We supply ESD test equipment to component laboratories. Smaller laboratories send packaged ICs out for charged device model (CDM) testing and wait weeks, so we want an enclosed, computer-run benchtop CDM tester for them.

1. Test to JS-002, charging up to 4 kV in either polarity. The standard fixes a ground plane 63.5 mm square, 1 ohm in the discharge path, and a 0.381 mm dielectric on a charged plate flat within 0.127 mm.
2. Take devices up to 35 mm square and 0.5 to 5 mm thick, leads up. Device and fixture weigh up to 0.5 kg; an exchange head adds up to 0.2 kg.
3. Reach any point of an 80 mm square, for later fixtures that hold several devices.
4. Move in steps of 25 µm or finer. Go from loading to contact with the first lead within 8 s.
5. Let the operator check on the computer's screen that the pin meets the lead.
6. Load by hand through a way in at least 120 mm square. The whole enclosure must also open for service and stay where it is left.
7. Cut motion and high voltage when any opening is opened. Put an emergency stop in front. IEC 61010-1 applies.
8. Keep the test space dry and show its humidity. The laboratory supplies dry gas and vacuum in 4 mm tube.
9. Connect to 230 V, 150 W at most; USB; a 50 ohm SMA oscilloscope lead in front; a 4 mm wrist strap plug in front.
10. Stay within 620 mm wide, 450 deep and 400 high, under a shelf 700 mm above the bench when open. Two people carry it: 35 kg at most.
11. We need 40 a year at a making cost of €7,000 or less. Tooling must pay back within the first year.

The maker is a small instrument builder with an assembly room, a machine shop and a circuit-board partner. Its suppliers cover sheet metal, welding, turning, casting, moulding, forming, printing, plating and painting.

**Design reasoning**

**What the spark and the operator ask for**

1. **Loads are small; position and insulation matter.** The sprung pin presses with 1.1 N. I allow 3 kg for the loaded stage and 2.3 kg for carriage, head and exchange head. The hard demands are 25 µm steps, 4 kV beside earthed metal, and a short, steady path for a pulse measured in gigahertz.

**Which part travels**

2. **The stage moves in X, the head in Y and Z.** Loading and testing need separate places, because the head would be in the hand's way. The stage waits at x = 165, behind the door, and the pin stands at x = -42, so the stage shuttles 207 mm. X travel is 260.
   - *Head moving in all three axes:* the oscilloscope lead would flex over 260 mm as well. As built, it follows only 100 mm in Y and 38.5 mm in Z.
   - *Stage moving in X and Y:* a stage 146 deep with 100 travel sweeps 246 mm, and the chamber is 217 deep. It also needs a second saddle under the stage, and the 4 kV lead must flex two ways.

3. **A portal carries the head.** Column and upright, 222 mm apart, stand on a 10 mm aluminium datum plate and carry a beam 66 x 12. The carriage hangs beside the beam, so twist governs. With 23 N at about 100 mm, TL/4GJ = 2,300 x 222 / (4 x 26,000 x 33,700) = 0.15 mrad. Over the 83 mm from the beam's middle to the pin that is 0.012 mm down. The pin's tip is up to 147 mm below the beam's middle, which adds 0.02 mm sideways. Both change little along the travel.

**Steps finer than 25 µm without encoders**

4. **Ball screws on steppers.** A belt on a 20-tooth, 2 mm pitch pulley moves 40 mm a turn, or 200 µm a full step. Screws of lead 4, 2 and 1 mm give 20, 10 and 5 µm. Open-loop steppers also suit the cost aim. The price is that a lost step stays unseen until the next homing.

| Axis | Needed | Available at speed | Speed |
|---|---|---|---|
| X | 3 kg x 2 m/s² + 20 N seals = 26 N | 140 N | 80 mm/s |
| Y | 2.3 kg x 2 m/s² + 10 N = 15 N | 216 N | 40 mm/s |
| Z | 7 N weight going up, 1.1 N pin going down | 226 N | 20 mm/s |

   Available thrust is a third of standstill thrust. For X that is 2π x 0.9 x 0.42 N m x 1.06/1.5 / 4 mm = 420 N, divided by 3. A spring also relieves the Z screw.

5. **Guides and bearings.** X runs on two 15 mm rails 60 apart, Y on one 15 mm rail, and Z on one 9 mm rail. Each screw has a preloaded angular contact pair at the motor end. X and Y also have a floating 626 at the far end; the Z thread, 63 mm long, has none. The seats of rail, bearing blocks and motor plate are cut in one set-up, each with a shoulder to push against, so the screw lines up without shims.

**Keeping 4 kV on the plate**

6. **Insulating stack.** A brass field plate 88 square lies in an acetal insulator under a PVC top frame. The surface path from plate to earthed base is 7 across, 5.5 down and 8 out, about 20 mm. The frame's eight steel M2 screws cut it to about 12 mm: 9 from the plate to the nearest heads and 3 from their shanks to the base. Whether that is enough for 4 kV under IEC 61010-1 must be worked out before release; if not, these screws must be of an insulating material. A window in the base keeps metal at least 12 mm from the high-voltage lug. Charging runs through 100 megohms, so 4 kV drives at most 40 µA. The plate's relay falls to ground.

7. **Discharge head.** Ten 10 ohm chips bridge a ring gap in a small circuit board and make the 1 ohm. At an estimated 0.02 nH the corner is R/2πL = 8 GHz. A film resistor would add less inductance but is a special part, so I accept the chips. Ground plane, sensor and pin come off together from below.

8. **Seeing the pin.** A USB camera beside the head looks in under the ground plane through a prism. The prism clears the screws of the locating plate by 1.1 mm. Taller fixtures need the camera raised in its slot, which allows 15 mm.

**An enclosure that is opened for every device**

9. **Door in a hinged hood.** Lifting the hood for each device would let the dry gas out, so a door slides 180 mm to the left. The hood is acrylic, 5 mm thick. It asks 2.5 to 4.4 N m of its hinges. Two springs give 3.6 N m and friction holds 4 N m more, so it stays at any angle.

10. **One stop loop.** Stop button, hood sensor and door sensor lie in series on a force-guided relay, which cuts the motor drivers and the high voltage. A transistor is the second cut-out. The stop button stands in a recess 16 mm deep, with its head 9 mm in front of the fascia, and 5 mm when pressed, so a flat palm works it. A recess 26 mm deep would keep it safe from knocks, but the head would lie 1 mm behind the fascia's front and need the fingers, which won't do for an emergency stop. The price is that a knock may interrupt a test.

11. **Mains apart.** Inlet and supply stand behind a steel partition, and the power switch's tabs lie in a closed box. Only the mains compartment has vents, because the rest of the rear bay shares the chamber's dry gas.

**Forty a year, no moulds**

12. **Cut, fold, mill and turn.** A €40,000 mould would add €1,000 to each of the first 40 machines, a seventh of the cost aim.
    - *Sheet:* tray and housing are folded steel and the covers of arms and head 1.5 mm aluminium. The noses of the arm and centre covers are rolled to radius 25 before the cheeks are folded, and a slot 1.5 wide parts each cheek's bend from the nose.
    - *Hood shell:* laser cut, then bent hot along one line.
    - *Drive blocks, motor plates and nut brackets:* milled aluminium. X and Y use the same motor plate and the same end block.
    - *Locating plate:* routed, since a laser would leave conducting carbon on its edges.
    - *Bought:* rails, screws, bearings, motors, hinges, supply, relay, valves, camera and connectors.

**Leads that move**

- The stage's vacuum tube, 4 kV core and earth form one flat cable. Its bend, of radius 20, rolls 130 mm, half the stage's travel.
- The carriage's leads roll in a loop inside the left arm, its legs 32 mm apart.
- The oscilloscope lead has a free loop of 280 mm at the head.

**Assembly**

1. Fit studs, recesses, cheeks, posts and power switch to the tray.
2. Build the X axis, stage and portal legs on the datum plate, and lower it into the tray.
3. Build Z on its plate and Y on its beam. Join them over a dowel and a diamond pin, then set the beam on the portal.
4. Fit boards, relay, valves and supply; then partition, wall, rear housing and top.
5. Fit the covers, then the hood.

**Service**

- The covers come off under the open hood, those of the arms before the centre one.
- Holes in the tray reach the X drive's feet. Its coupling slides clear, and the motor lifts out with its plate.

**Check against the brief**

1. JS-002 at 4 kV: ground plane and dielectric sizes met; plate flatness, waveform and full voltage in both polarities to be tested.
2. Devices: met for size, but missed for packages under 2.6 mm. The locating window takes about 39 mm square. Its corner lies 1.4 mm beside the vacuum holes, which span 2 x 4 + 1.2 = 9.2 mm, so packages from 9.2 + 1.4 = 10.6 mm up cover them all. With the corner 17 mm from the middle hole the holes would lie under the middle of a 35 mm package, but packages under 17 + 4.6 = 21.6 mm would leave some open, and those under 17 - 4.6 + 1.2 = 13.6 mm would close none. A large package is now held near its corner: at 0.6 bar the nine holes pull 0.6 N, 6 mm from the nearest edges, so the pin's 1.1 N tips it only from 0.6 x 6/1.1 = 3.3 mm outside the body. Packages under 10.6 mm leave holes open, so their hold is to be tested. Those under 1.4 + 1.2 = 2.6 mm close no hole and aren't held. On a 0.5 mm device the pin still compresses 0.78 mm at the low sensor. Payloads are met by the thrusts above.
3. Reach: met, at least 47 mm each way from the stage's middle in X and Y, between the limit sensors.
4. Steps: met, 20 µm at the coarsest. Time: 260/80 + 38.5/20 = 5.2 s plus ramps at full travel; to be tested, because opening the door cuts the drivers and the axes may have to home again.
5. View of the pin: provided; to be tested for sharpness, and on the thinnest devices, where the ground plane's edge comes close to the line of sight.
6. Way in: met, 161 high, 168 wide at the bottom and narrower at the slanted top; a 120 mm square passes. Hood holding: met by the hinge torques.
7. Stop and interlocks: provided, with a stop button that a flat palm works (point 10 above). IEC 61010-1 to be tested.
8. Dryness: to be tested. The hood has no seal and the carriage's gate no bellows, so it relies on gas flow. The humidity display is fitted.
9. Connections: met, with the 230 V inlet, USB and 4 mm unions for gas and vacuum at the back, and the SMA and 4 mm wrist strap sockets in front. The 24 V feed is fused at 3.15 A, or 76 W, from a 150 W supply.
10. Size: met at 560 x 402 x 354 mm, and 609 high with the hood open. Mass: met at an estimated 30 kg.
11. Cost: not costed. Open-loop steppers, shared drive pieces and the absence of moulds serve it. Parts and labour have yet to be priced against the €7,000, and any jigs or forming tools against a year's payback.

**The smallest packages**

Packages under 2.6 mm need a hold of their own, perhaps a finer hole in the corner itself. Its bore and its pull have still to be worked out, and the model that follows doesn't have it. Until then the machine can't be offered for them.

design.py (build123d, millimetres) builds the pieces and their assembly, and ends with product, the parts list, where each made piece names the folder of its shop programs. Its other words: bodies: what moves as one, the first standing still; joins: how the copies of a body hold; joints: a tree, each at 0 in the pose drawn; holds_by: the pair that keeps a setting, or hand, or load; stops: copies that meet at the end of a range; couples: gears, screws, belts and cables; springs: their two ends; cables: drawn only; order: each copy with the way it comes from, and how far; show: about six seconds of the product at work; yearly: how many are made in a year; spec: the ratings, loads, sizes and flows of such a product; drives: what moves each axis; tools: tool points with their payload; unit: two parts of one bought reducer or screw. Part 1 of 5:

FILE: design.py
"""Benchtop CDM tester: a stage on X, a carriage on Y and a discharge head on Z, under a clear hood.

The machine's datum lies on the bench, under the middle of the fascia. Housing and portal pieces are drawn about
it, drive pieces about their screw, stage pieces about the stage's middle and head pieces about the pin.
"""
import math
from dataclasses import dataclass
from functools import cache

from build123d import *


LEFT, RIGHT, FRONT, BACK, DOWN, UP = (-1, 0, 0), (1, 0, 0), (0, -1, 0), (0, 1, 0), (0, 0, -1), (0, 0, 1)
SIDES = (-1, 1)
SHEET = 1.5  # covers, housing and wall; sheets are folded at a radius of their thickness
SHEET_BREAK = 0.3  # on the laser-cut edges that hands meet

# ---- Base and housing
FOOT_H, FOOT_D, FOOT_SEAT = 15, 30, 4.2
TRAY_T, TRAY_X, TRAY_FLANGE_Z, TRAY_LEDGE, REAR_PANEL_Z = 2, 265, 40, 13, 92
FLOOR = FOOT_H + TRAY_T
BASE_TOP, BASE_BACK, DEPTH = 86, 251, 343
CHEEK_T, CHEEK_FRONT, CHEEK_BOTTOM, CHEEK_CHAMFER = 15, -2, 13, 1.5
POST_X, POST_T, POST_FRONT = 269, 10, 185
ROOF, ROOF_T, ROOF_X, HOUSING_X = 325, 5, 279, 254
TOP_BEAM, TOP_BEAM_Y = 20, 239
WALL_Y, WALL_STEP_Y, WALL_EDGE_Y, WALL_BOTTOM, WALL_SIDE_TOP = 226, 205, 176, 100, 314
GATE_X, GATE_TOP, GATE_ARM_X = (-150, 79), 295, -111  # the carriage's way through the wall
SKIRT_Z, SKIRT_LIP_Y = (77, 112), 217
LIP_Y, LIP_TOP = 13.5, 96
DECK_X, DECK_Y, DECK_T, DECK_POST = (-228, 262), (17, 53), 3, 55
DUCT, DUCT_Y, DUCT_Z = 15, (62, 215), 76.5
TIE_MOUNT, TIE_MOUNTS_Y = (13, 4), (84, 126)
TROUGH_X, TROUGH_Y, TROUGH_TOP = (-250, 260), (180, 230.5), 91
TROUGH_HOLES = [(5, 50), (45, 45)]  # x, z of the stage's leads and tube
PARTITION_X, PARTITION_TAB, PARTITION_HOLE = 144, 16, (263.5, 222)  # shuts the mains off from the rest of the bay, which is purged with the chamber
VENT, VENT_PITCH, VENT_X, VENT_Z = (40, 4), 10, 198, (130, 250)  # in the mains compartment only

# ---- Fascia and wall fittings
PANEL_Z = 55
SOCKETS_X, SOCKETS_SLOT, SOCKETS_DEEP = -197.5, (119, 33), 10
SMA_X, TOGGLE_X = -236, (-207.5, -180, -152.5)
STOP_X, STOP_SLOT, STOP_DEEP = 187.5, (62, 35), 16  # the button's head stands 9 in front of the fascia, for a flat palm
STRAP_X, STRAP_D, STRAP_DEEP = 134.5, 23, 8
RECESS_Z, RECESS_FLOOR, RECESS_NUT_Y = (31, 79), 2, 14
ROCKER_AT, ROCKER_CUT = (234.5, 57), (22, 19.2)
POWDER_ROOM = 0.2  # the rocker's opening is cut so much larger, and has its size when it is coated
SWITCH_BOX_X, SWITCH_BOX_Z, SWITCH_BOX_BACK = (221, 262.5), (38, 72), 46  # shuts in the rocker's tabs
RECEPTACLE_BACK, CORE_BEND = 33.5, 3  # the ends of their insulated 4.8 receptacles, 20 long; the cores turn behind them at so many diameters
STUDS = [(x, PANEL_Z + s * half) for x, half in ((-255, 19.5), (-140, 19.5), (124, 19.5), (215, 19.5), (257, 11)) for s in SIDES]  # welded behind the fascia
LAMP_X, LAMP_Z, LAMP_PITCH = 124, 265.5, 9
METER_AT, METER_CUT = (214, 265), (46, 26.6)
NOZZLE_AT, PROBE, PROBE_CLIP = (95, 140), (5, 25), (66, 120)  # dry gas outlet; the meter's probe hangs under the Y beam

# ---- Hood
HOOD_T, HOOD_X, HOOD_FRONT, HOOD_BACK, HOOD_SIDE_BACK = 5, 275, 4, 200, 184
STRIP_FRONT, HINGE_Y, HINGE_RISE, HINGE_X, HOOD_OPENS = 160, 214, 12.5, 177, 90
HINGE_LEAF, HINGE_BARREL, HINGE_KNUCKLE, HINGE_PITCH, HINGE_HOLES = 94, 23, 7.5, 59, (-23, 25)
CLAMP_BAR_X, CLAMP_BAR_Y, CLAMP_BAR_T = 250, (177, 198), 5
OPENING = [(52, 134), (243, 134), (243, 295), (104, 295)]
DOOR_T, DOOR_PLAY, DOOR_LIFT, DOOR_X, DOOR_Z, DOOR_SLANT, DOOR_TRAVEL = 4, 0.2, 0.5, (39, 251), (123.5, 301.7), 57, 180
DOOR_STOP_Z = 143
DOOR_RAIL_X, DOOR_RAIL_T, DOOR_REBATE, DOOR_BEVEL = (-51, 256), 9, 4.5, 1
LOWER_RAIL_Z, UPPER_RAIL_Z, DOOR_RAIL_HOLES = (114, 126.5), (299, 313), (-28, 102, 233)
GRIP, GRIP_T = [(206, 127.5), (255, 127.5), (255, 232), (248, 235), (206, 138)], 11
DOOR_MAGNET, DOOR_SENSOR_X, DOOR_MAGNET_Z = (8, 20), 234, 134
HANDLE_D, HANDLE_X, HANDLE_Z, HANDLE_OUT, HANDLE_R, HANDLE_THREAD = 8, 58, 100, 52, 16, 11
FERRULE_D, FERRULE_H, FERRULE_FLOOR, FERRULE_CHAMFER = 13, 4, 1.5, 1.2

# ---- Covers
COVER_TOP, NOSE_R, ARM_FRONT, ARM_BOTTOM, ARM_LIP = 292, 25, 34, 243, 279
LEFT_ARM_X, CENTRE_X, RIGHT_ARM_X, LEG_X, CAMERA_COVER_X = (-158, -112), (-108, -12), (-9, 77), (6, 75.5), (-146, -108.5)
CENTRE_Y, CENTRE_BOTTOM, CENTRE_WIDE_X = (52, 193), 214, 4
SHROUD_X, SHROUD_Y, SHROUD_Z = (-105, 3), (54.5, 100), (124, 226)
CAMERA_COVER_Y, CAMERA_COVER_Z, CAMERA_COVER_STEP = (53, 142), (135, 240), 7
FLOOR_COVER_X, FLOOR_COVER_W, FLOOR_COVER_POST, FLOOR_COVER_LIP = (-249, 260), 89, 42, 9
COVER_BACK, SEAM = WALL_Y - 1.2, 0.4
LOOP_X, LOOP_Z, LOOP_PORT, LOOP_D, LOOP_SLOT = -135, 260, (112, 268), 20, 8  # way of the carriage's cables
LOOP_LEGS_X, LOOP_FRONT = (-153, -121), 62  # their rolling bend
ARM_TIE, SADDLE_TIE = (-143, 190), (-95, 149)  # the loop's ends are tied under the arm bar and on the Y saddle
ARM_BAR, ARM_BAR_FRONT, ARM_BAR_Z = (40, 12), 62, 284  # hangs from the top beam and carries the left arm
NOSE_PROP = (12, 49)  # a post under the right arm's nose

# ---- Portal and axes
DATUM_X, DATUM_Y, DATUM_T = 260, (36, 246), 10
DATUM_TOP = FLOOR + DATUM_T
MAINS_WAY_X, MAINS_WAY, MAINS_LEAD, MAINS_DROP_Y = 242, (14, 6.5), 5.4, 17  # a groove for two sheathed cables
MAINS_LANES = [MAINS_WAY_X + s * MAINS_WAY[0] / 4 for s in SIDES]
WIRE_HOLE, ACCESS_HOLE, MOTOR_RELIEF = 7.5, 7.5, 3  # a sensor's JST ZH plug, 6 x 3.4, passes the first; an M4 head the second
PLATE = 12  # column, upright, beam and Y saddle
COLUMN_X, COLUMN_Y, UPRIGHT_X, UPRIGHT_Y = (14, 68), 46, (10, 86), 268
BEAM_X, BEAM_TOP = (8, 74), 244
SEAT, SEAT_ROOM, AXIS_H = 1, 0.2, 19  # the seats of rails, bearing blocks and motor plates: depth, and room opposite the shoulder; a screw's height over its base
X_TRAVEL, Y_TRAVEL, Z_DOWN, Z_UP = 260, 100, 10.5, 28
X_AXIS_Y, X_GAUGE, X_RAIL_AT, X_BLOCK_PITCH = 126, 60, 35, 48
X_SADDLE, X_SADDLE_TOP, WING = (92, 108), 60, 8
Y_RAIL_X, Y_RAIL_AT, Y_BLOCKS_AT, Y_SCREW_X = 18, 158, (86, 132), 58
Z_RAIL_X, Z_RAIL_AT, Z_BLOCKS_AT, Z_SCREW_X = -32, 203.5, (179, 209), -76
Z_PLATE_X, Z_PLATE_Y, Z_PLATE_T, Z_PLATE_BOTTOM, Z_EAR = (-104, 0), 132, 10, 139, (170, 205)
Z_SLIDE_W, Z_SLIDE_TOP = 28, 223
SPRING_AT, SPRING_Z, SPRING_D, SPRING_WIRE, SPRING_COILS, SPRING_FREE, ANCHOR_D = (-5, 119), (132, 246), 6, 0.5, 66, 44, 3
BUFFER_D, BUFFER_H = 9, 6
DOWEL_D, DOWEL_L, DOWEL_OUT, DOWEL_DRILL = 6, 16, 6, 5.9
DIAMOND_D, DIAMOND_LAND, DIAMOND_WAIST = 5.98, 1.5, 4.5  # the head of the Z plate's second pin, which takes up 0.04 each way in the holes' distance
DIAMOND_SHANK = 6.02  # 6 s6, tight in every H7 hole, so that the lands can't turn
DIAMOND_COLLAR, COLLAR_POCKET = (8, 1.5), (8.5, 1.7)  # diameter and height; the collar is shut in between saddle and plate
CAMERA, CAMERA_Y, CAMERA_BRACKET_T, CAMERA_GROOVE, CAMERA_LIFT = 29, 84.5, 8, 2, 15  # it stands at the bottom of its slot
PRISM, PRISM_Z, PRISM_DIP = (28, 14, 14), (96, 100.5), 5.5  # underside and window; it looks in under the ground plane, which shows the pin below 7.5 degrees
KNOB_Y, KNOB_Z, KNOB_D, KNOB_H, KNOB_HUB, KNOB_STUD = 74.5, 188, 21, 9, (10, 12), 10

# ---- Stage
STAGE_X, STAGE_Y = 165, 142
STAGE, STAGE_BASE, STAGE_Z = (138, 146), (132, 140), (72, 86, 92)  # top frame; base; underside, joint and top
INSULATOR, INSULATOR_BOSS, INSULATOR_Z = 118, 102, (78, 91.5)
FIELD, FIELD_R, FIELD_T = 88, 18, 4
DIELECTRIC_T = 0.381  # JS-002
LOCATOR, LOCATOR_R, LOCATOR_T, LOCATOR_HOLES = 100, 3, 1.5, 44.5
WINDOW = [(-41, 44), (0, 44), (8, 36), (8, -8), (-33, -8), (-41, 1)]
DATUM_CORNER, CORNER_RELIEF = WINDOW[3], 3  # a package is pushed into this corner, 1.4 beside the vacuum holes
VACUUM_AT, VACUUM_PITCH, VACUUM_HOLE = (2, -2), 4, 1.2
SLEEVE_D, SLEEVE_L = 2, 6  # line the vacuum holes, and keep 8 between the device and the field plate's metal
VACUUM_PORT, VACUUM_WAY_Z, HV_AT = (7, 49), 82.5, (-15, 32)
HV_WINDOW = (-33, 28), (16, 58)  # keeps earthed metal 12 from the lug through air, and 20 along the insulator
BAND, BAND_Y, BAND_CLAMP, BAND_PITCH = (17, 4), STAGE_Y + 54.5, (10, 31, 6), 24  # the stage's flat cable, 4.4 thick before it is clamped
BAND_CLAMPS_X, BAND_BEND_X = (STAGE_X + 47, 75), 244  # under the stage and on the trough's floor; the outside of the bend

# ---- Head
PIN_X, PIN_Y, PLANE_Z = -42, 93, 106
PLANE, PLANE_T, PIN_OUT = 63.5, 4, 4.2  # JS-002 ground plane
HEAD_PLATE, HEAD_PLATE_T, TONGUE = (74, 66), 4, (36, 62)
HEAD_TOP = PLANE_Z + PLANE_T + HEAD_PLATE_T
DISC_D, DISC_T, DISC_HOLE = 16, 0.8, 1.55
SENSOR_D, SENSOR_H, SENSOR_BORE, SENSOR_RECESS, SENSOR_WAY = 26, 5, 13, 1.5, 4.1
HOLDER_X, HOLDER_Z, HOLDER, HOLDER_R = (-95, -14), 134, (10, 12), 1.5
ELBOW_AT, ELBOW_PITCH = (-37, 41), 16
SMA_D, SMA_AXIS, SMA_FLANGE, SMA_PITCH = 6.35, 5.5, 1.6, 12.2  # SMA: thread 1/4-36

# ---- Electrics
BOARD_T, BOARD_POST = 1.6, 10
CONTROLLER, CONTROLLER_AT = (150, 78), (-172, 297)
HV_BOARD, HV_BOARD_AT, SHIELD, SHIELD_H = (120, 52), (-22, 308), (128, 59), 42
LAMP_BOARD, LAMP_POST, LAMP_SOCKET = (26, 54), 8, -8
SUPPLY, SUPPLY_HOLES, SUPPLY_AT = (97, 30, 159), (77, 117), (194, 250, 115)
RELAY_AT, VALVE_X, VALVE_Y = (74, 308), (108, 133), 290
INLET_AT, INLET_CUT = (205, 52), (27.5, 32)
GAS_Z, USB_AT, CAMERA_SOCKET_AT = 62, (-128, 30), (-100, 66)
SOCKET_ROWS = {-33: {"Vacuum switch": -61, "Purge switch": -52, "Light switch": -43, "Stop button": -34, "Hood sensor": -25, "Door sensor": -16,
                     "Y front": 12, "Y rear": 23.5, "Z low": 35, "Z high": 46.5, "Supply": 58.5},
               -22: {"X motor": -56.5, "Y motor": -29.5, "Z motor": -4, "X left": 17, "X right": 29, "Lamps": 52.5, "Meter": 66},
               33: {"Relay": -56, "Vacuum valve": -42, "Purge valve": -32, "High voltage": -16}}
SOCKETS = {name: (x, y) for y, row in SOCKET_ROWS.items() for name, x in row.items()}  # on the controller, from its middle
HV_SOCKET, HV_TERMINAL = (-40, -19), (27, 15)  # on the high voltage board, from its middle


@dataclass(frozen=True)
class Guide:
    """A miniature profile rail and its block."""
    width: float
    height: float
    pitch: float
    sink: float
    over: float  # height to the block's top
    gap: float
    block: tuple  # length, steel length, width
    holes: tuple
    deep: float


GUIDE_15 = Guide(15, 10, 40, 4.5, 16, 4, (42.1, 26.7, 32), (20, 25), 4)
GUIDE_9 = Guide(9, 6.5, 20, 3.5, 10, 2, (28.9, 18.9, 20), (10, 15), 3)
X_RAIL_L, Y_RAIL_L, Z_RAIL_L = 400, 200, 120
X_RAILS_Y = [X_AXIS_Y + s * X_GAUGE / 2 for s in SIDES]
X_BLOCK_TOP, Y_BLOCK_TOP = DATUM_TOP - SEAT + GUIDE_15.over, BEAM_TOP - SEAT + GUIDE_15.over
Z_BLOCK_TOP = Z_PLATE_Y + SEAT - GUIDE_9.over
Y_SADDLE_TOP = Y_BLOCK_TOP + PLATE


@dataclass(frozen=True)
class Drive:
    """A ball screw with its bearings and stepper. z runs from the fixed bearing along the thread, y away from the base."""
    at: Location
    d: float
    lead: float
    thread: float
    journal: tuple  # diameter, length, threaded length, pitch
    lock: tuple  # lock nut: diameter, flats, length
    end: tuple  # drive end: diameter, length
    bearing: tuple  # outside diameter, width
    nut: tuple  # body diameter, length, flange diameter, flange thickness, flats, bolt circle, screw
    nut_at: float  # the flange's seat
    block: tuple  # width, feet pitch, cap width, cap screws' pitch
    motor: tuple  # side, length, holes' pitch, shaft length
    plate: tuple  # motor plate: width, feet pitch
    foot: int  # thread of the feet
    torque: float
    amps: float
    floats: bool = True
    gap: float = 2  # between the two shafts in the coupling

    @property
    def block_t(self):
        return 2 * self.bearing[1] + BEARING_LIP

    @property
    def motor_at(self):
        return -(self.journal[1] + self.end[1] + self.gap + self.motor[3])

    @property
    def lock_at(self):
        return self.journal[2] - self.journal[1] - THREAD_UNDER

    @property
    def nut_holes(self):
        return [(self.nut[5] / 2 * math.cos(math.radians(a)), self.nut[5] / 2 * math.sin(math.radians(a))) for a in (30, 150, 210, 330)]


BEARING_LIP, CAP_T, COUPLING, MOTOR_PLATE_T, PILOT, MOTOR_SHAFT, SPACER_PLAY = 3, 3, (16, 20), 8.5, 22, 5, 0.1
COUPLING_RELIEF = (6, 7)  # diameter and length of the free bore between a coupling's hubs, where the shafts' ends don't touch its slit part
CAP_NIP = 0.3  # the outer rings stand so far out of their block, and the cap clamps them even if the pair is 0.24 narrow
THREAD_UNDER = 2  # the thread runs on under the spacer, so the lock nut can preload the inner rings
END_BEARING, END_BLOCK, END_FEET = (6, 19, 6), (28, 10), 17  # 626; width and thickness of its block
X_BRACKET_T, Y_BRACKET_T, Z_BRACKET_T, LUG_T = 24, 14, 11, 9
LUG_KEY, NUT_FLOAT = 2, 0.6  # the Y and Z brackets' lugs are screwed down against one flank of a cross slot; their nuts float, and are tightened where the screw centres them
X_FIXED_END, Y_FIXED_END, Z_FIXED_END = -148, 225, 206
X = Drive(Plane((X_FIXED_END, X_AXIS_Y, DATUM_TOP + AXIS_H), BACK, RIGHT).location, 10, 4, 400, (8, 33, 11, 1), (17, 14, 6.5), (6, 7), (22, 7), (26, 34, 46, 10, 28, 36, 4),
          STAGE_X + X_SADDLE[0] / 2 + X_BRACKET_T - X_FIXED_END, (40, 32, 30, 22), (42.3, 40, 31, 24), (54, 44), 4, 0.42, 1.5,
          gap=6)  # the coupling slides clear of the screw, and the motor then lifts out with its plate
Y = Drive(Plane((Y_SCREW_X, Y_FIXED_END, BEAM_TOP + AXIS_H), RIGHT, FRONT).location, 8, 2, 150, (6, 30, 10, 0.75), (14.5, 12, 5), (4, 8), (17, 6), (14, 16, 27, 4, 18, 21, 3),
          123, (37, 29, 26, 18), (42.3, 34, 31, 24), (54, 44), 4, 0.26, 1.2)
Z = Drive(Plane((Z_SCREW_X, Z_PLATE_Y - AXIS_H, Z_FIXED_END), RIGHT, DOWN).location, 6, 1, 63, (4, 20, 8, 0.5), (11.5, 10, 5), (3, 7), (11, 4), (12, 15, 26, 3.5, 16, 19, 3),
          48, (31, 24, 22, 14), (35, 28, 26, 22), (46, 37), 3, 0.12, 1, False)

STAGE_AT, HEAD_AT = Pos(STAGE_X, STAGE_Y, STAGE_Z[0]), Pos(PIN_X, PIN_Y, PLANE_Z)
X_SADDLE_AT = Pos(STAGE_X, X_AXIS_Y, X_BLOCK_TOP)
HINGES = [Pos(s * HINGE_X, HINGE_Y, ROOF + ROOF_T) for s in SIDES]
DECK_Z, FLOOR_COVER_Z = DATUM_TOP + DECK_POST, DATUM_TOP + FLOOR_COVER_POST
DECK_TOP = DECK_Z + DECK_T
DOOR_FACE, DOOR_BACK = HOOD_FRONT - DOOR_PLAY - DOOR_T, HOOD_FRONT - DOOR_PLAY
DIELECTRIC_AT, LOCATOR_Z = Pos(STAGE_X, STAGE_Y, INSULATOR_Z[1]), INSULATOR_Z[1] + DIELECTRIC_T
CAMERA_BRACKET_X = CAMERA_COVER_X[0] + SHEET, CAMERA_COVER_X[0] + SHEET + CAMERA_BRACKET_T
CAMERA_FACE = CAMERA_BRACKET_X[1] - CAMERA_GROOVE
Y_LUG, Z_LUG = (Y_FIXED_END - Y.nut_at, Y_FIXED_END - Y.nut_at + Y_BRACKET_T), (Z_FIXED_END - Z.nut_at, Z_FIXED_END - Z.nut_at + Z_BRACKET_T)
REAR_PANEL_Y = DEPTH - SHEET


# ---- Screws: each set is listed once, and cuts its own holes in the pieces that it joins
PITCH = {2: 0.4, 2.5: 0.45, 3: 0.5, 4: 0.7, 5: 0.8}
CLEARANCE = {2: 2.4, 2.5: 2.9, 3: 3.4, 4: 4.5, 5: 5.5}
COUNTERBORE = {2: 4.4, 2.5: 5.5, 3: 6.5, 4: 8, 5: 10}
HEADS = {"Cap": {2: (3.8, 2), 2.5: (4.5, 2.5), 3: (5.5, 3), 4: (7, 4), 5: (8.5, 5)},
         "Button": {2.5: (4.7, 1.5), 3: (5.7, 1.65), 4: (7.6, 2.2), 5: (9.5, 2.75)},
         "Countersunk": {3: (6.72, 1.86), 4: (8.96, 2.48)}}
HEADS["Nylon"] = HEADS["Button"]
STANDARD = {"Cap": "ISO4762", "Button": "ISO7380", "Countersunk": "ISO10642", "Nylon": "ISO7380"}
WASHER, LUG, LOCK_WASHER = 0.5, 0.8, 0.5  # thicknesses
CLINCH = {3: (6.3, 1.5, 4.2), 4: (7.9, 2, 5.4)}  # self-clinching nuts: body diameter, height, hole
INSERT_D, INSERT_L = 4, 4


@dataclass(frozen=True)
class Screws:
    head: str
    d: float
    length: float
    seats: list  # a place under each head; the shank runs along its -z
    names: list
    body: str


ALL_SCREWS = []


def facing(point, way):
    """The place of a piece whose z axis points that way."""
    return Plane(point, RIGHT if abs(way[0]) < 0.5 else BACK, way).location


def screws(head, d, length, way, points, body="frame", at=Location()):
    """A set of like screws, seated at the points and driven that way."""
    before = sum(len(s.seats) for s in ALL_SCREWS if (s.head, s.d, s.length) == (head, d, length))
    names = [f"{head} screw M{d}x{length}-{before + k + 1}" for k in range(len(points))]
    ALL_SCREWS.append(Screws(head, d, length, [at * facing(p, tuple(-v for v in way)) for p in points], names, body))
    return ALL_SCREWS[-1]


def behind(screw_set, grip):
    """Where the washers or nuts of a set of screws stand."""
    return [seat * Pos(0, 0, -grip) * Rot(180, 0, 0) for seat in screw_set.seats]


def square(x, y, pitch_x, pitch_y=None):
    return [(x + a * pitch_x / 2, y + b * (pitch_y or pitch_x) / 2) for a in SIDES for b in SIDES]


def rail_holes(guide, length, middle=0):
    count = int((length - 12) // guide.pitch) + 1
    return [middle + (k - (count - 1) / 2) * guide.pitch for k in range(count)]


# Base
CHEEK_SCREWS = [screws("Button", 4, 10, (s, 0, 0), [(s * (TRAY_X - TRAY_T), y, 31) for y in (30, 100, 220)]) for s in SIDES]
POST_SCREWS = [screws("Cap", 4, 40, UP, [(s * (POST_X + POST_T / 2), y, BASE_TOP - 30) for y in (197, 235)]) for s in SIDES]
FRONT_FEET, REAR_FEET = [(s * 215, 52) for s in SIDES], [(s * 234, 318) for s in SIDES]
FRONT_FOOT_SCREWS = screws("Button", 5, 16, UP, [(x, y, FOOT_H - FOOT_SEAT) for x, y in FRONT_FEET])
REAR_FOOT_SCREWS = screws("Button", 5, 12, UP, [(x, y, FOOT_H - FOOT_SEAT) for x, y in REAR_FEET])
DATUM_SCREWS = screws("Button", 5, 10, UP, [(x, y, FOOT_H) for x, y in [(-100, 52), (120, 52), (-215, 238), (-60, 238), (215, 238)]])
LIP_SCREWS = screws("Countersunk", 3, 6, DOWN, [(s * 237, 8.5, BASE_TOP) for s in SIDES])
DUCT_SCREWS = screws("Button", 3, 8, LEFT, [(SHEET - TRAY_X, y, DUCT_Z) for y in (85, 190)])
TROUGH_SCREWS = screws("Button", 3, 8, DOWN, [(x, 212, DATUM_TOP + SHEET) for x in (-230, -70, 225)])
SKIRT_SCREWS = screws("Button", 3, 6, FRONT, [(x, TROUGH_Y[1], 86) for x in (-140, 25, 190)])
FLOOR_COVER_POSTS = [(x, X_AXIS_Y + s * 34) for x in (-240, 254) for s in SIDES]
FLOOR_COVER_SCREWS = screws("Button", 3, 6, DOWN, [(x, y, FLOOR_COVER_Z + SHEET) for x, y in FLOOR_COVER_POSTS])
DECK_POSTS, CLIP_T = [(x, 44) for x in (-206, -168, 100, 212)], 2.4
CLIP_SCREWS = screws("Button", 3, 10, DOWN, [(x, y, DECK_TOP + CLIP_T) for x, y in DECK_POSTS[:2]])
DECK_SCREWS = screws("Button", 3, 8, DOWN, [(x, y, DECK_TOP) for x, y in DECK_POSTS[2:]])
# Housing
WALL_SCREWS = [screws("Button", 3, 8, (s, 0, 0), [(s * (POST_X - SHEET), 192, z) for z in (112, 209, 306)]) for s in SIDES]
TOP_BEAM_SCREWS = [screws("Cap", 5, 16, (-s, 0, 0), [(s * (POST_X + 4.5), TOP_BEAM_Y, ROOF - TOP_BEAM / 2)]) for s in SIDES]
HOUSING_SCREWS = [screws("Button", 4, 10, FRONT, [(s * (POST_X + POST_T / 2 - 0.5), BASE_BACK + SHEET, z) for z in (50, 125, 285)]) for s in SIDES]
REAR_SCREWS = screws("Button", 4, 6, FRONT, [(x, DEPTH, 85) for x in (-220, -70, 70, 220)])
PARTITION_FOOT_SCREW = screws("Button", 4, 8, DOWN, [(PARTITION_X - 10, 316.5, FLOOR + SHEET)])
PARTITION_TOP_SCREW = screws("Button", 4, 10, FRONT, [(PARTITION_X - 10, TOP_BEAM_Y + TOP_BEAM / 2 + SHEET, ROOF - TOP_BEAM / 2)])
PROBE_CLIP_AT = Plane((*PROBE_CLIP, BEAM_TOP - PLATE), BACK, DOWN).location
PROBE_SCREW = screws("Button", 3, 10, DOWN, [(0, 0, CLIP_T)], at=PROBE_CLIP_AT)
# Hood
STRIP_SCREWS = screws("Countersunk", 4, 16, DOWN, [(k * 118.5, 185, ROOF + ROOF_T) for k in range(-2, 3)], "hood")
HOOD_HINGE_SCREWS, TOP_HINGE_SCREWS = [screws("Button", 5, 20, DOWN, [(s * HINGE_X + k * HINGE_PITCH / 2, HINGE_Y + y, ROOF + ROOF_T + 5) for s in SIDES for k in SIDES], body)
                                       for y, body in zip(HINGE_HOLES, ("hood", "frame"))]
LOWER_RAIL_SCREWS, UPPER_RAIL_SCREWS = [screws("Cap", 3, 16, BACK, [(x, HOOD_FRONT - DOOR_RAIL_T + 3, z) for x in DOOR_RAIL_HOLES], "hood") for z in (119, 308.3)]
HANDLE_SCREWS = screws("Button", 4, 16, FRONT, [(s * HANDLE_X, HOOD_FRONT + HOOD_T + 0.8, HANDLE_Z) for s in SIDES], "hood")
GRIP_SCREWS = screws("Countersunk", 3, 14, BACK, [(244, DOOR_FACE - GRIP_T, 208), (220, DOOR_FACE - GRIP_T, 147)], "door")
# The head of a screw in the door's back runs in the hood's opening, and meets its slanted edge
SLANT = math.atan2(OPENING[3][0] - OPENING[0][0], OPENING[3][1] - OPENING[0][1])
DOOR_STOP_X = OPENING[0][0] + (DOOR_STOP_Z - OPENING[0][1]) * math.tan(SLANT) + HEADS["Cap"][3][0] / 2 / math.cos(SLANT) + DOOR_TRAVEL
DOOR_STOP_SCREW = screws("Cap", 3, 10, FRONT, [(DOOR_STOP_X, DOOR_BACK, DOOR_STOP_Z)], "door")
REED, REED_PITCH, REED_SEAT = (28, 8, 7), 18, 4
HOOD_REED_AT = Plane((255, 38, DECK_TOP), BACK, UP).location
HOOD_MAGNET_AT = Plane((HOOD_X - HOOD_T, 46, 93), BACK, LEFT).location
DECK_GROMMET_AT, DECK_GROMMET_D = Pos(DOOR_SENSOR_X, 23, DECK_Z), 8
DOOR_REED_AT = DECK_GROMMET_AT * Pos(0, 0, DECK_T + FLOOR_COVER_POST)
DOOR_REED_POSTS = [Pos(x, 0, -FLOOR_COVER_POST) * DOOR_REED_AT for x in (-REED_PITCH / 2, REED_PITCH / 2)]
HOOD_REED_SCREWS, HOOD_MAGNET_SCREWS, DOOR_REED_SCREWS = [screws("Button", 3, 8, DOWN, [(s * REED_PITCH / 2, 0, REED_SEAT) for s in SIDES], body, at)
                                                          for at, body in ((HOOD_REED_AT, "frame"), (HOOD_MAGNET_AT, "hood"), (DOOR_REED_AT, "frame"))]
DOOR_INSERTS = behind(GRIP_SCREWS, GRIP_T + DOOR_T)
SIDE_INSERTS = [seat * Pos(0, 0, -REED_SEAT) for seat in HOOD_MAGNET_SCREWS.seats]
# Portal
PORTAL_HOLES = [(24, COLUMN_Y), (58, COLUMN_Y), (20, UPRIGHT_Y), (77, UPRIGHT_Y)]
PORTAL_DOWELS = [(41, COLUMN_Y), (48, UPRIGHT_Y)]
PORTAL_FOOT_SCREWS = screws("Cap", 5, 16, UP, [(x, y, FLOOR + 5.5) for x, y in PORTAL_HOLES])
BEAM_SCREWS = screws("Cap", 5, 16, DOWN, [(x, y, BEAM_TOP - 5.5) for x, y in PORTAL_HOLES])
# Guides
X_BLOCKS = [(STAGE_X + s * X_BLOCK_PITCH / 2, y) for y in X_RAILS_Y for s in SIDES]
X_RAIL_SCREWS = screws("Cap", 3, 12, DOWN, [(x, y, DATUM_TOP - SEAT + GUIDE_15.height - GUIDE_15.sink) for y in X_RAILS_Y for x in rail_holes(GUIDE_15, X_RAIL_L, X_RAIL_AT)])
Y_RAIL_SCREWS = screws("Cap", 3, 12, DOWN, [(Y_RAIL_X, y, BEAM_TOP - SEAT + GUIDE_15.height - GUIDE_15.sink) for y in rail_holes(GUIDE_15, Y_RAIL_L, Y_RAIL_AT)])
Z_RAIL_SCREWS = screws("Cap", 3, 10, BACK, [(Z_RAIL_X, Z_PLATE_Y + SEAT - GUIDE_9.height + GUIDE_9.sink, z) for z in rail_holes(GUIDE_9, Z_RAIL_L, Z_RAIL_AT)], "carriage")
X_BLOCK_SCREWS = screws("Cap", 3, 12, DOWN, [(*p, X_BLOCK_TOP + 8.5) for x, y in X_BLOCKS for p in square(x, y, *GUIDE_15.holes)], "stage")
Y_BLOCK_SCREWS = screws("Cap", 3, 12, DOWN, [(*p, Y_BLOCK_TOP + 8.5) for y in Y_BLOCKS_AT for p in square(Y_RAIL_X, y, *GUIDE_15.holes[::-1])], "carriage")
Z_BLOCK_SCREWS = screws("Cap", 3, 10, BACK, [(x, Z_BLOCK_TOP - 7.5, z) for at in Z_BLOCKS_AT for x, z in square(Z_RAIL_X, at, *GUIDE_9.holes[::-1])], "head")


def ends(guide, first, last, margin):
    """Where things stand along a rail, a margin beyond the blocks at the two ends of their travel."""
    return first - guide.block[0] / 2 - margin, last + guide.block[0] / 2 + margin


def trips(guide, first, last, early):
    """Where the limit sensors stand: each sees a block's steel so far before its buffer."""
    return ends(guide, first, last, (guide.block[1] - guide.block[0]) / 2 + LIMIT_EYE - early)


LIMIT, LIMIT_SEAT, LIMIT_HOLE, LIMIT_EYE = (16, 8, 7), 4.5, 3, 4.5
LIMIT_LEAD = Pos(-LIMIT_EYE, 0, 0)
X_ENDS = (GUIDE_15, X_BLOCKS[0][0] - X_TRAVEL, X_BLOCKS[1][0])
Y_ENDS = (GUIDE_15, Y_BLOCKS_AT[0], Y_BLOCKS_AT[1] + Y_TRAVEL)
Z_ENDS = (GUIDE_9, Z_BLOCKS_AT[0] - Z_DOWN, Z_BLOCKS_AT[1] + Z_UP)
X_BUFFERS = [Pos(x, X_RAILS_Y[0] - 12.2, DATUM_TOP) for x in ends(*X_ENDS, BUFFER_D / 2)]
Y_BUFFERS = [Pos(Y_RAIL_X + 12.2, y, BEAM_TOP) for y in ends(*Y_ENDS, BUFFER_D / 2)]
Z_BUFFERS = [facing((Z_RAIL_X + 9.1, Z_PLATE_Y, z), FRONT) for z in ends(*Z_ENDS, BUFFER_D / 2)]
X_LIMITS = [Plane((x, X_RAILS_Y[0] - 21, DATUM_TOP), (s, 0, 0), UP).location for x, s in zip(trips(*X_ENDS, 4), SIDES)]
Y_LIMITS = [Plane((Y_RAIL_X + 21, y, BEAM_TOP), (0, s, 0), UP).location for y, s in zip(trips(*Y_ENDS, 1.5), SIDES)]
Z_TRIPS = trips(*Z_ENDS, 0.3)[0], trips(*Z_ENDS, 1)[1]  # low enough for the pin to press on a package 0.4 thick
Z_LIMITS = [Plane((Z_RAIL_X - 15, Z_PLATE_Y, z), (0, 0, s), FRONT).location for z, s in zip(Z_TRIPS, SIDES)]


def held_down(places, x, height, d, length, body):
    """One button screw in each of two small pieces that stand on one face."""
    return screws("Button", d, length, tuple(-Plane(places[0]).z_dir), [(p * Pos(x, 0, height)).position for p in places], body)


X_BUFFER_SCREWS, Y_BUFFER_SCREWS, Z_BUFFER_SCREWS = [held_down(p, 0, BUFFER_H, 4, 12, b) for p, b in ((X_BUFFERS, "frame"), (Y_BUFFERS, "frame"), (Z_BUFFERS, "carriage"))]
X_LIMIT_SCREWS, Y_LIMIT_SCREWS, Z_LIMIT_SCREWS = [held_down(p, LIMIT_HOLE, LIMIT_SEAT, 3, 10, b) for p, b in ((X_LIMITS, "frame"), (Y_LIMITS, "frame"), (Z_LIMITS, "carriage"))]


def drive_screws(drive, base, slide, grip):
    """Cap, motor, feet and nut screws of one drive; the feet's heads lie grip under the base's face."""
    feet = [(s * drive.block[1] / 2, -drive.block_t / 2) for s in SIDES] + [(s * drive.plate[1] / 2, drive.motor_at + MOTOR_PLATE_T / 2) for s in SIDES]
    feet += [(s * END_FEET / 2, drive.thread + END_BEARING[2] / 2) for s in SIDES] * drive.floats
    foot = lambda places: screws("Cap", drive.foot, 12, BACK, [(x, -AXIS_H - grip, z) for x, z in places], base, drive.at)
    return {"cap": screws("Button", 3, 8, DOWN, [(*p, CAP_T) for p in square(0, 0, drive.block[3])], base, drive.at),
            "motor": screws("Cap", 3, 12, DOWN, [(*p, drive.motor_at + MOTOR_PLATE_T) for p in square(0, 0, drive.motor[2])], base, drive.at),
            "block": foot(feet[:2]), "plate": foot(feet[2:4]), "end": foot(feet[4:]),
            "nut": screws("Cap", drive.nut[6], 16 if drive.nut[6] == 4 else 10, DOWN, [(*p, drive.nut_at + drive.nut[3]) for p in drive.nut_holes], slide, drive.at)}


X_SCREWS, Y_SCREWS, Z_SCREWS = drive_screws(X, "frame", "stage", 5.5), drive_screws(Y, "frame", "carriage", 5.5), drive_screws(Z, "carriage", "head", 6.5)
X_FEET = [(seat.position.X, seat.position.Y) for stand in ("block", "plate", "end") for seat in X_SCREWS[stand].seats]
X_BRACKET_SCREWS = screws("Cap", 4, 20, DOWN, [(s * X_GAUGE / 2, 5, X.nut_at - X_BRACKET_T + 12) for s in SIDES], "stage", X.at)
Y_BRACKET_SCREWS = screws("Cap", 4, 16, DOWN, [(Y_RAIL_X + s * 12, sum(Y_LUG) / 2, Y_SADDLE_TOP - LUG_KEY + LUG_T) for s in SIDES], "carriage")
Z_BRACKET_SCREWS = screws("Cap", 4, 16, BACK, [(Z_RAIL_X + s * 9, Z_BLOCK_TOP - PLATE + LUG_KEY - LUG_T, sum(Z_LUG) / 2) for s in SIDES], "head")
Z_JOINT_Z, Z_DOWELS_X = Y_BLOCK_TOP + PLATE / 2, (-86, -66)
Z_PLATE_SCREWS = screws("Cap", 4, 20, BACK, [(x, Z_PLATE_Y, Z_JOINT_Z) for x in (-98.5, -48, -19)], "carriage")
CAMERA_BRACKET_SCREWS = screws("Cap", 3, 16, FRONT, [(sum(CAMERA_BRACKET_X) / 2, Z_PLATE_Y + Z_PLATE_T, z) for z in (177, 198)], "carriage")
# Covers
CAMERA_COVER_SCREWS = screws("Button", 3, 6, RIGHT, [(CAMERA_COVER_X[0], 108, z) for z in (172, 218)], "carriage")
CENTRE_COVER_SCREWS = screws("Button", 3, 8, RIGHT, [(CENTRE_X[0], y, Z_JOINT_Z) for y in (161, 181)], "carriage")
RIGHT_ARM_SCREWS = screws("Button", 3, 10, LEFT, [(RIGHT_ARM_X[1], y, BEAM_TOP - PLATE / 2) for y in (100, 168)])
LEFT_ARM_SCREWS = screws("Button", 3, 8, RIGHT, [(LEFT_ARM_X[0], y, ARM_BAR_Z) for y in (85, 190)])
ARM_BAR_SCREWS = screws("Cap", 4, 35, UP, [(LOOP_X, TOP_BEAM_Y + s * 5.5, ARM_BAR_Z - ARM_BAR[1] / 2) for s in SIDES])
# Stage
STAGE_SCREWS = screws("Cap", 3, 10, DOWN, [(x, X_AXIS_Y + s * (X_SADDLE[1] / 2 - 4.5), STAGE_Z[0] + 2.5) for x in (STAGE_X - 41, STAGE_X + 41) for s in SIDES], "stage")
FRAME_SCREWS = screws("Countersunk", 3, 12, DOWN, [(*p, STAGE_Z[2]) for p in square(STAGE_X, STAGE_Y, 122, 130)], "stage")
INSULATOR_SCREWS = screws("Cap", 2, 8, DOWN, [(STAGE_X + a * 55, STAGE_Y + b * 55, STAGE_Z[2] - 2.2) for a in (-1, 0, 1) for b in (-1, 0, 1) if a or b], "stage")
LOCK_SCREW = screws("Cap", 4, 12, BACK, [(STAGE_X, STAGE_Y - INSULATOR / 2 - 12, 81.5)], "stage")
LOCATOR_SCREWS = screws("Nylon", 2.5, 8, DOWN, [(*p, LOCATOR_Z + LOCATOR_T) for p in square(STAGE_X, STAGE_Y,
        2 * LOCATOR_HOLES)[::2] + [(STAGE_X + LOCATOR_HOLES, STAGE_Y + LOCATOR_HOLES)]], "stage")
DIELECTRIC_SCREWS = screws("Nylon", 2.5, 4, DOWN, [(STAGE_X + x, STAGE_Y + y, LOCATOR_Z) for x, y in ((-16, 37), (-34, 34))], "stage")  # 8 from a package of 35, and out of the camera's sight
LUG_SEAT = INSULATOR_Z[1] - FIELD_T - 2
HV_SCREW = screws("Button", 3, 6, UP, [(STAGE_X + HV_AT[0], STAGE_Y + HV_AT[1], LUG_SEAT - LUG)], "stage")
BAND_PLACES = [facing((BAND_CLAMPS_X[0], BAND_Y, STAGE_Z[0]), DOWN), Pos(BAND_CLAMPS_X[1], BAND_Y, DATUM_TOP + SHEET)]
STAGE_BAND_SCREWS, FLOOR_BAND_SCREWS = [screws("Cap", 3, length, DOWN, [(0, s * BAND_PITCH / 2, BAND_CLAMP[2]) for s in SIDES], body, at)
                                        for at, length, body in zip(BAND_PLACES, (10, 16), ("stage", "frame"))]
# Head: the ground plane comes off from below, with its sensor and pin
HEAD_PLATE_SCREWS = screws("Countersunk", 4, 12, UP, [(Z_RAIL_X + s * 7, Z_BLOCK_TOP - PLATE / 2, PLANE_Z + PLANE_T) for s in SIDES], "head")
PLANE_SCREWS = screws("Countersunk", 3, 8, UP, [(*p, PLANE_Z) for p in square(PIN_X, PIN_Y, 53)], "head")
SENSOR_SCREWS = screws("Cap", 2, 8, DOWN, [(PIN_X + a * 7.4, PIN_Y + b * 7.4, PLANE_Z + PLANE_T + SENSOR_H) for a in SIDES for b in SIDES], "head")
JACK_AT, ELBOW_PLACE = Pos(PIN_X, PIN_Y, PLANE_Z + PLANE_T + SENSOR_H), Pos(*ELBOW_AT, HEAD_TOP) * Rot(0, 0, 45)
JACK_SCREWS, ELBOW_SCREWS = [screws("Cap", 2, 5, DOWN, [(s * pitch / 2, 0, SMA_FLANGE) for s in SIDES], "head", at)
                             for at, pitch in ((JACK_AT, SMA_PITCH), (ELBOW_PLACE, ELBOW_PITCH))]
SHROUD_POSTS = [(PIN_X + s * 33.5, 79) for s in SIDES]
SHROUD_SCREWS = screws("Button", 3, 6, DOWN, [(x, y, SHROUD_Z[0] + SHEET) for x, y in SHROUD_POSTS], "head")
HOLDER_SCREWS = screws("Button", 3, 6, FRONT, [(sum(HOLDER_X) / 2 + s * 30, SHROUD_Y[0] + SHEET, HOLDER_Z) for s in SIDES], "head")
# Electrics
BOARD_Z = FOOT_H + BOARD_POST
CONTROLLER_POSTS = [(CONTROLLER_AT[0] + a * 70.5, CONTROLLER_AT[1] + b * 34.5) for a in (-1, 0, 1) for b in SIDES]
HV_POSTS = square(*HV_BOARD_AT, HV_BOARD[0] - 9, HV_BOARD[1] - 9)
LAMP_POSTS = [(LAMP_X, LAMP_Z + s * 22.5) for s in SIDES]
CONTROLLER_SCREWS, HV_BOARD_SCREWS = [screws("Button", 3, 6, DOWN, [(x, y, BOARD_Z + BOARD_T) for x, y in posts]) for posts in (CONTROLLER_POSTS, HV_POSTS)]
LAMP_SCREWS = screws("Button", 3, 6, FRONT, [(x, WALL_Y + LAMP_POST + BOARD_T, z) for x, z in LAMP_POSTS])
SHIELD_SCREWS = screws("Button", 3, 6, DOWN, [(HV_BOARD_AT[0] + s * (SHIELD[0] / 2 + 8), HV_BOARD_AT[1], FLOOR + SHEET) for s in SIDES])
SUPPLY_SCREWS = screws("Button", 3, 5, BACK, [(x, SUPPLY_AT[1] - TRAY_T - WASHER, z) for x, z in square(SUPPLY_AT[0], SUPPLY_AT[2], *SUPPLY_HOLES)])
SUPPLY_FOOT_SCREWS = screws("Button", 4, 8, DOWN, [(SUPPLY_AT[0] - 7 + s * 25, SUPPLY_AT[1] + 39, FLOOR + TRAY_T) for s in SIDES])
RELAY_SCREWS = screws("Button", 3, 8, DOWN, [(RELAY_AT[0], RELAY_AT[1] + s * 25, FLOOR + 4) for s in SIDES])
VALVE_SCREWS = screws("Button", 3, 6, UP, [(x, VALVE_Y + s * 7, FOOT_H) for x in VALVE_X for s in SIDES])
INLET_SCREWS = screws("Countersunk", 3, 8, FRONT, [(INLET_AT[0] + s * 20, REAR_PANEL_Y + 3, INLET_AT[1]) for s in SIDES])
# Thin sheets carry their threads in pressed nuts: the piece, the screws, and how far behind the heads the nuts stand
CLINCHED = [("Base tray", REAR_SCREWS, SHEET + TRAY_T), ("Base tray", SUPPLY_FOOT_SCREWS, 2 * TRAY_T), ("Base tray", SHIELD_SCREWS, SHEET + TRAY_T),
            ("Base tray", RELAY_SCREWS, 4 + TRAY_T), ("Base tray", INLET_SCREWS, 3 + TRAY_T), ("Front lip", LIP_SCREWS, TRAY_T + SHEET), ("Wall skirt", SKIRT_SCREWS, 2 * SHEET),
            ("Base tray", PARTITION_FOOT_SCREW, SHEET + TRAY_T)]
CLINCH_NUTS = {d: [(piece, place) for piece, s, grip in CLINCHED if s.d == d for place in behind(s, grip)] for d in CLINCH}


def lug_place(point, out, toward):
    """A lug on a face that looks out, with its barrel toward."""
    return Plane(point, Vector(toward).cross(Vector(out)), out).location


# Each end of an earth wire has a stud of its own: the piece, its thickness, and the lug's place
EARTH_POINTS = {**{name: ("Base tray", TRAY_T, lug_place((x, y, FLOOR), UP, way)) for name, x, y, way in
                   (("inlet", 168, 320, RIGHT), ("supply", 168, 306, LEFT), ("wrist strap", 85, 22, RIGHT), ("to housing", 155, 332, RIGHT), ("to wall", -55, 254, LEFT),
                    ("to datum", -30, 254, LEFT), ("to carriage", -80, 254, LEFT), ("to stage", -10, 270, FRONT))},
                "housing": ("Rear housing", SHEET, lug_place((175, REAR_PANEL_Y, 99), FRONT, LEFT)),
                "wall": ("Chamber wall", SHEET, lug_place((-153, WALL_Y + SHEET, 262), BACK, DOWN))}
# On aluminium it has a screw of its own, on a face that is masked in the anodising: the body, and the lug's place
EARTH_FACES = {"datum": ("frame", lug_place((-30, 238, DATUM_TOP), UP, LEFT)), "stage": ("stage", lug_place((STAGE_X + 14, STAGE_Y + 64.5, STAGE_Z[0]), DOWN, RIGHT)),
               "carriage": ("carriage", lug_place((-56, Z_PLATE_Y + Z_PLATE_T, 225), BACK, UP)), "to head": ("carriage", lug_place((-13, Z_PLATE_Y, 215), FRONT, UP)),
               "head": ("head", lug_place((Z_RAIL_X, Z_BLOCK_TOP - PLATE, sum(Z_BLOCKS_AT) / 2), FRONT, RIGHT))}
EARTH_SCREWS = {name: screws("Button", 4, 8, DOWN, [(0, 0, LUG + LOCK_WASHER)], body, place) for name, (body, place) in EARTH_FACES.items()}
EARTH_LUGS = {name: point[-1] for name, point in (EARTH_POINTS | EARTH_FACES).items()}


def pressed_in(piece):
    """Place and diameter of each hole that takes a clinch nut or an earth stud."""
    nuts = [(place, CLINCH[d][2]) for d, places in CLINCH_NUTS.items() for owner, place in places if owner == piece]
    return nuts + [(place, 4) for owner, _, place in EARTH_POINTS.values() if owner == piece]


# ---- Features
def block(x, y, z, mode=Mode.ADD):
    """A box between pairs of faces."""
    with Locations(tuple((a + b) / 2 for a, b in (x, y, z))):
        Box(*(abs(b - a) for a, b in (x, y, z)), mode=mode)


def about(middle, size):
    return middle - size / 2, middle + size / 2


def rod(place, d, z0, z1, mode=Mode.ADD):
    with Locations(place * Pos(0, 0, (z0 + z1) / 2)):
        Cylinder(d / 2, abs(z1 - z0), mode=mode)


def bore(place, d, z0, z1, lead_in=0):
    """A round hole along the place's z, with a lead-in chamfer at z0."""
    rod(place, d, z0, z1, Mode.SUBTRACT)
    if lead_in:
        wide, narrow, way = d / 2 + lead_in, d / 2, math.copysign(1, z1 - z0)
        with Locations(place * Pos(0, 0, z0 + way * lead_in / 2)):
            Cone(*(wide, narrow)[::int(way)], lead_in, mode=Mode.SUBTRACT)


def outline(points, radii=0):
    """A polygon with a radius at each corner."""
    radii = radii if isinstance(radii, (list, tuple)) else [radii] * len(points)
    area = sum(a[0] * b[1] - b[0] * a[1] for a, b in zip(points, [*points[1:], points[0]]))
    with BuildSketch() as sketch:
        Polygon(*(points if area > 0 else points[::-1]), align=None)
        for point, radius in zip(points, radii):
            if radius:
                fillet(sketch.vertices().sort_by_distance((*point, 0))[0], radius)
    return sketch.sketch


def panel(x, y, radii=0):
    return outline([(x[0], y[0]), (x[1], y[0]), (x[1], y[1]), (x[0], y[1])], radii)


def oblong(x, y, length, width, angle=0):
    with BuildSketch() as sketch:
        with Locations((x, y)):
            SlotOverall(length, width, rotation=angle)
    return sketch.sketch


def folded(points, t=SHEET, radii=None):
    """The section of a bent sheet. The points follow one face; the metal lies to their left."""
    line = [Vector(p) for p in points]
    ways = [(b - a).normalized() for a, b in zip(line, line[1:])]
    lefts = [Vector(-w.Y, w.X) for w in ways]
    other = [line[0] + lefts[0] * t, *(p + (a + b) * (t / (1 + a.dot(b))) for p, a, b in zip(line[1:], lefts, lefts[1:])), line[-1] + lefts[-1] * t]
    inner, turns = radii or [t] * (len(points) - 2), [a.cross(b).Z > 0 for a, b in zip(ways, ways[1:])]
    near, far = [r + t * left for r, left in zip(inner, turns)], [r + t * (not left) for r, left in zip(inner, turns)]
    return outline([*points, *((p.X, p.Y) for p in other[::-1])], [0, *near, 0, 0, *far[::-1], 0])


def sweep_x(sketch, span, mode=Mode.ADD):
    """Extrudes a sketch in y, z over a span of x."""
    extrude(Plane.YZ.offset(span[0]) * sketch, span[1] - span[0], dir=RIGHT, mode=mode)


def sweep_y(sketch, span, mode=Mode.ADD):
    """Extrudes a sketch in x, z over a span of y."""
    extrude(Plane.XZ.offset(-span[0]) * sketch, span[1] - span[0], dir=BACK, mode=mode)


def sweep_z(sketch, span, mode=Mode.ADD):
    """Extrudes a sketch in x, y over a span of z."""
    extrude(Plane.XY.offset(span[0]) * sketch, span[1] - span[0], dir=UP, mode=mode)


def flange(points, side, t=SHEET):
    """The section of a side flange, given for the side where side is 1."""
    return folded([(side * a, b) for a, b in points][::side], t)

def break_cut_edges(sheet, t, size):
    """Chamfers both sides of every cut through a sheet of that thickness."""
    across = lambda edge: math.isclose(edge.length, t)
    if size:
        chamfer([edge for face in sheet.faces() if any(map(across, face.edges())) for edge in face.edges() if not across(edge)], size)


def clearance_holes(*sets, sink=0, at=Location()):
    """Through holes for screws; sink: counterbores that reach so far over the seats."""
    for s in sets:
        seats = [at.inverse() * seat for seat in s.seats]
        if not seats:
            continue
        with Locations(*seats):
            Cylinder(CLEARANCE[s.d] / 2, s.length, align=HANGING, mode=Mode.SUBTRACT)
            if s.head == "Countersunk":
                wide = HEADS[s.head][s.d][0] / 2
                Cone(1, wide, wide - 1, align=HANGING, mode=Mode.SUBTRACT)
            if sink:
                Cylinder(COUNTERBORE[s.d] / 2, sink, align=STANDING, mode=Mode.SUBTRACT)


def tapped_holes(*sets, through=0, at=Location()):
    """Threads for screws, at the major diameter: blind, with the drill's depth under them, or so far past the tips."""
    for s in sets:
        if s.seats:
            threads([at.inverse() * seat for seat in s.seats], s.d, s.length + (through or 1.5 * PITCH[s.d]), blind=not through)


def threads(places, d, depth, blind=True):
    with Locations(*places):
        Cylinder(d / 2, depth, align=HANGING, mode=Mode.SUBTRACT)
        if blind:
            Cylinder((d - PITCH[d]) / 2, depth + 2 * PITCH[d], align=HANGING, mode=Mode.SUBTRACT)


def pressed_holes(piece):
    for place, d in pressed_in(piece):
        bore(place, d, 0, -TRAY_T)


def dowel_hole(place, engaged):
    """Reamed H7 along the place's z, a little past the dowel; the drill goes deeper still."""
    bore(place, DOWEL_D, 0, engaged + 0.3, lead_in=0.4)
    bore(place, DOWEL_DRILL, 0, engaged + 1)
    with Locations(place * Pos(0, 0, engaged + 1)):
        Cone(DOWEL_DRILL / 2, 0, DOWEL_DRILL / 2 / math.tan(math.radians(59)), align=STANDING, mode=Mode.SUBTRACT)


STANDING, HANGING = (Align.CENTER, Align.CENTER, Align.MIN), (Align.CENTER, Align.CENTER, Align.MAX)
CUT, HERE = Mode.SUBTRACT, Location()


# ---- Base and housing
def make_base_tray(edge_break=SHEET_BREAK):
    back = REAR_PANEL_Y
    with BuildPart() as tray:
        sweep_x(folded([(TRAY_LEDGE, BASE_TOP), (0, BASE_TOP), (0, FOOT_H), (6, FOOT_H)], TRAY_T), (-TRAY_X, TRAY_X))
        block(about(0, 2 * TRAY_X - 12), (6, BASE_BACK), (FOOT_H, FLOOR))
        sweep_x(folded([(BASE_BACK, FOOT_H), (back, FOOT_H), (back, REAR_PANEL_Z)], TRAY_T), about(0, 2 * HOUSING_X - 4))
        for s in SIDES:
            sweep_y(flange([(TRAY_X - 10, FOOT_H), (TRAY_X, FOOT_H), (TRAY_X, TRAY_FLANGE_Z)], s, TRAY_T), (TRAY_LEDGE + 2, BASE_BACK))
        fascia, rear = (0, TRAY_T), (back - TRAY_T, back)
        sweep_y(oblong(SOCKETS_X, PANEL_Z, *SOCKETS_SLOT), fascia, CUT)
        sweep_y(oblong(STOP_X, PANEL_Z, *STOP_SLOT), fascia, CUT)
        bore(facing((STRAP_X, 0, PANEL_Z), BACK), STRAP_D, *fascia)
        break_cut_edges(tray, TRAY_T, edge_break)  # the other openings are covered by their fittings
        block(about(ROCKER_AT[0], ROCKER_CUT[0] + POWDER_ROOM), fascia, about(ROCKER_AT[1], ROCKER_CUT[1] + POWDER_ROOM), CUT)
        # Rear panel: IEC C14 inlet, two gas unions, two USB ports
        sweep_y(panel(about(INLET_AT[0], INLET_CUT[0]), about(INLET_AT[1], INLET_CUT[1]), 1), rear, CUT)
        sweep_y(panel(about(USB_AT[0], 14), about(USB_AT[1], 11), 2), rear, CUT)
        for x, z, d in [*((x, GAS_Z, 12.5) for x in VALVE_X), (*CAMERA_SOCKET_AT, 22.5)]:
            bore(facing((x, 0, z), BACK), d, *rear)
        for x, y in CONTROLLER_POSTS + HV_POSTS:
            bore(Pos(x, y), 4.2, FOOT_H, FLOOR)
        for x, y in X_FEET:  # the X drive comes off with the datum plate in place
            bore(Pos(x, y), ACCESS_HOLE, FOOT_H, FLOOR)
        pressed_holes("Base tray")
        clearance_holes(*CHEEK_SCREWS, FRONT_FOOT_SCREWS, REAR_FOOT_SCREWS, DATUM_SCREWS, LIP_SCREWS, VALVE_SCREWS)
    return tray.part


def cheek(side):
    with BuildPart() as bar:
        sweep_x(panel((CHEEK_FRONT, BASE_BACK), (CHEEK_BOTTOM, BASE_TOP), [4, 0, 0, 4]), sorted((side * TRAY_X, side * (TRAY_X + CHEEK_T))))
        chamfer(bar.faces().sort_by(Axis.X)[-(side > 0)].edges(), CHEEK_CHAMFER)
        clearance_holes(POST_SCREWS[side > 0], sink=45)
        tapped_holes(CHEEK_SCREWS[side > 0], HOUSING_SCREWS[side > 0], *[DUCT_SCREWS] * (side < 0))
    return bar.part


def make_left_cheek():
    return cheek(-1)


def make_right_cheek():
    return cheek(1)


def post(side):
    step, low = HINGE_Y + 1, ROOF - HOOD_T - 0.5
    with BuildPart() as bar:
        sweep_x(outline([(POST_FRONT, BASE_TOP), (BASE_BACK, BASE_TOP), (BASE_BACK, ROOF), (step, ROOF), (step, low), (POST_FRONT, low)], [0, 0, 0, 0, 3.5, 0]),
                sorted((side * POST_X, side * (POST_X + POST_T))))
        clearance_holes(TOP_BEAM_SCREWS[side > 0], sink=6)
        tapped_holes(POST_SCREWS[side > 0], HOUSING_SCREWS[side > 0], WALL_SCREWS[side > 0])
    return bar.part


def make_left_post():
    return post(-1)


def make_right_post():
    return post(1)


def make_top_beam():
    with BuildPart() as beam:
        block((-POST_X, POST_X), about(TOP_BEAM_Y, TOP_BEAM), (ROOF - TOP_BEAM, ROOF))
        tapped_holes(*TOP_BEAM_SCREWS, TOP_HINGE_SCREWS, ARM_BAR_SCREWS, PARTITION_TOP_SCREW)
    return beam.part


def make_top_plate():
    half = [(ROOF_X, HINGE_Y + 1), (ROOF_X, BASE_BACK + SHEET), (HOUSING_X, BASE_BACK + SHEET), (HOUSING_X, DEPTH)]
    with BuildPart() as plate:
        sweep_z(outline(half + [(-x, y) for x, y in half[::-1]], 2), (ROOF, ROOF + ROOF_T))
        clearance_holes(TOP_HINGE_SCREWS)
    return plate.part


def make_rear_housing(edge_break=SHEET_BREAK):
    half = [(ROOF_X, BASE_BACK + SHEET), (HOUSING_X, BASE_BACK + SHEET), (HOUSING_X, DEPTH)]
    back = (DEPTH - SHEET, DEPTH)
    with BuildPart() as housing:
        sweep_z(folded(half + [(-x, y) for x, y in half[::-1]]), (FOOT_H, ROOF))
        sweep_y(panel(about(0, 476), (0, 79), 5), back, CUT)  # leaves the rear panel free
        with BuildSketch(Plane.XZ.offset(-DEPTH)):
            with Locations(*[(VENT_X, z) for z in VENT_Z]):
                with GridLocations(VENT[0] + 8, VENT_PITCH, 2, 5):
                    SlotOverall(*VENT)
        extrude(amount=SHEET, mode=CUT)
        break_cut_edges(housing, SHEET, edge_break)
        clearance_holes(*HOUSING_SCREWS, REAR_SCREWS)
        pressed_holes("Rear housing")
    return housing.part
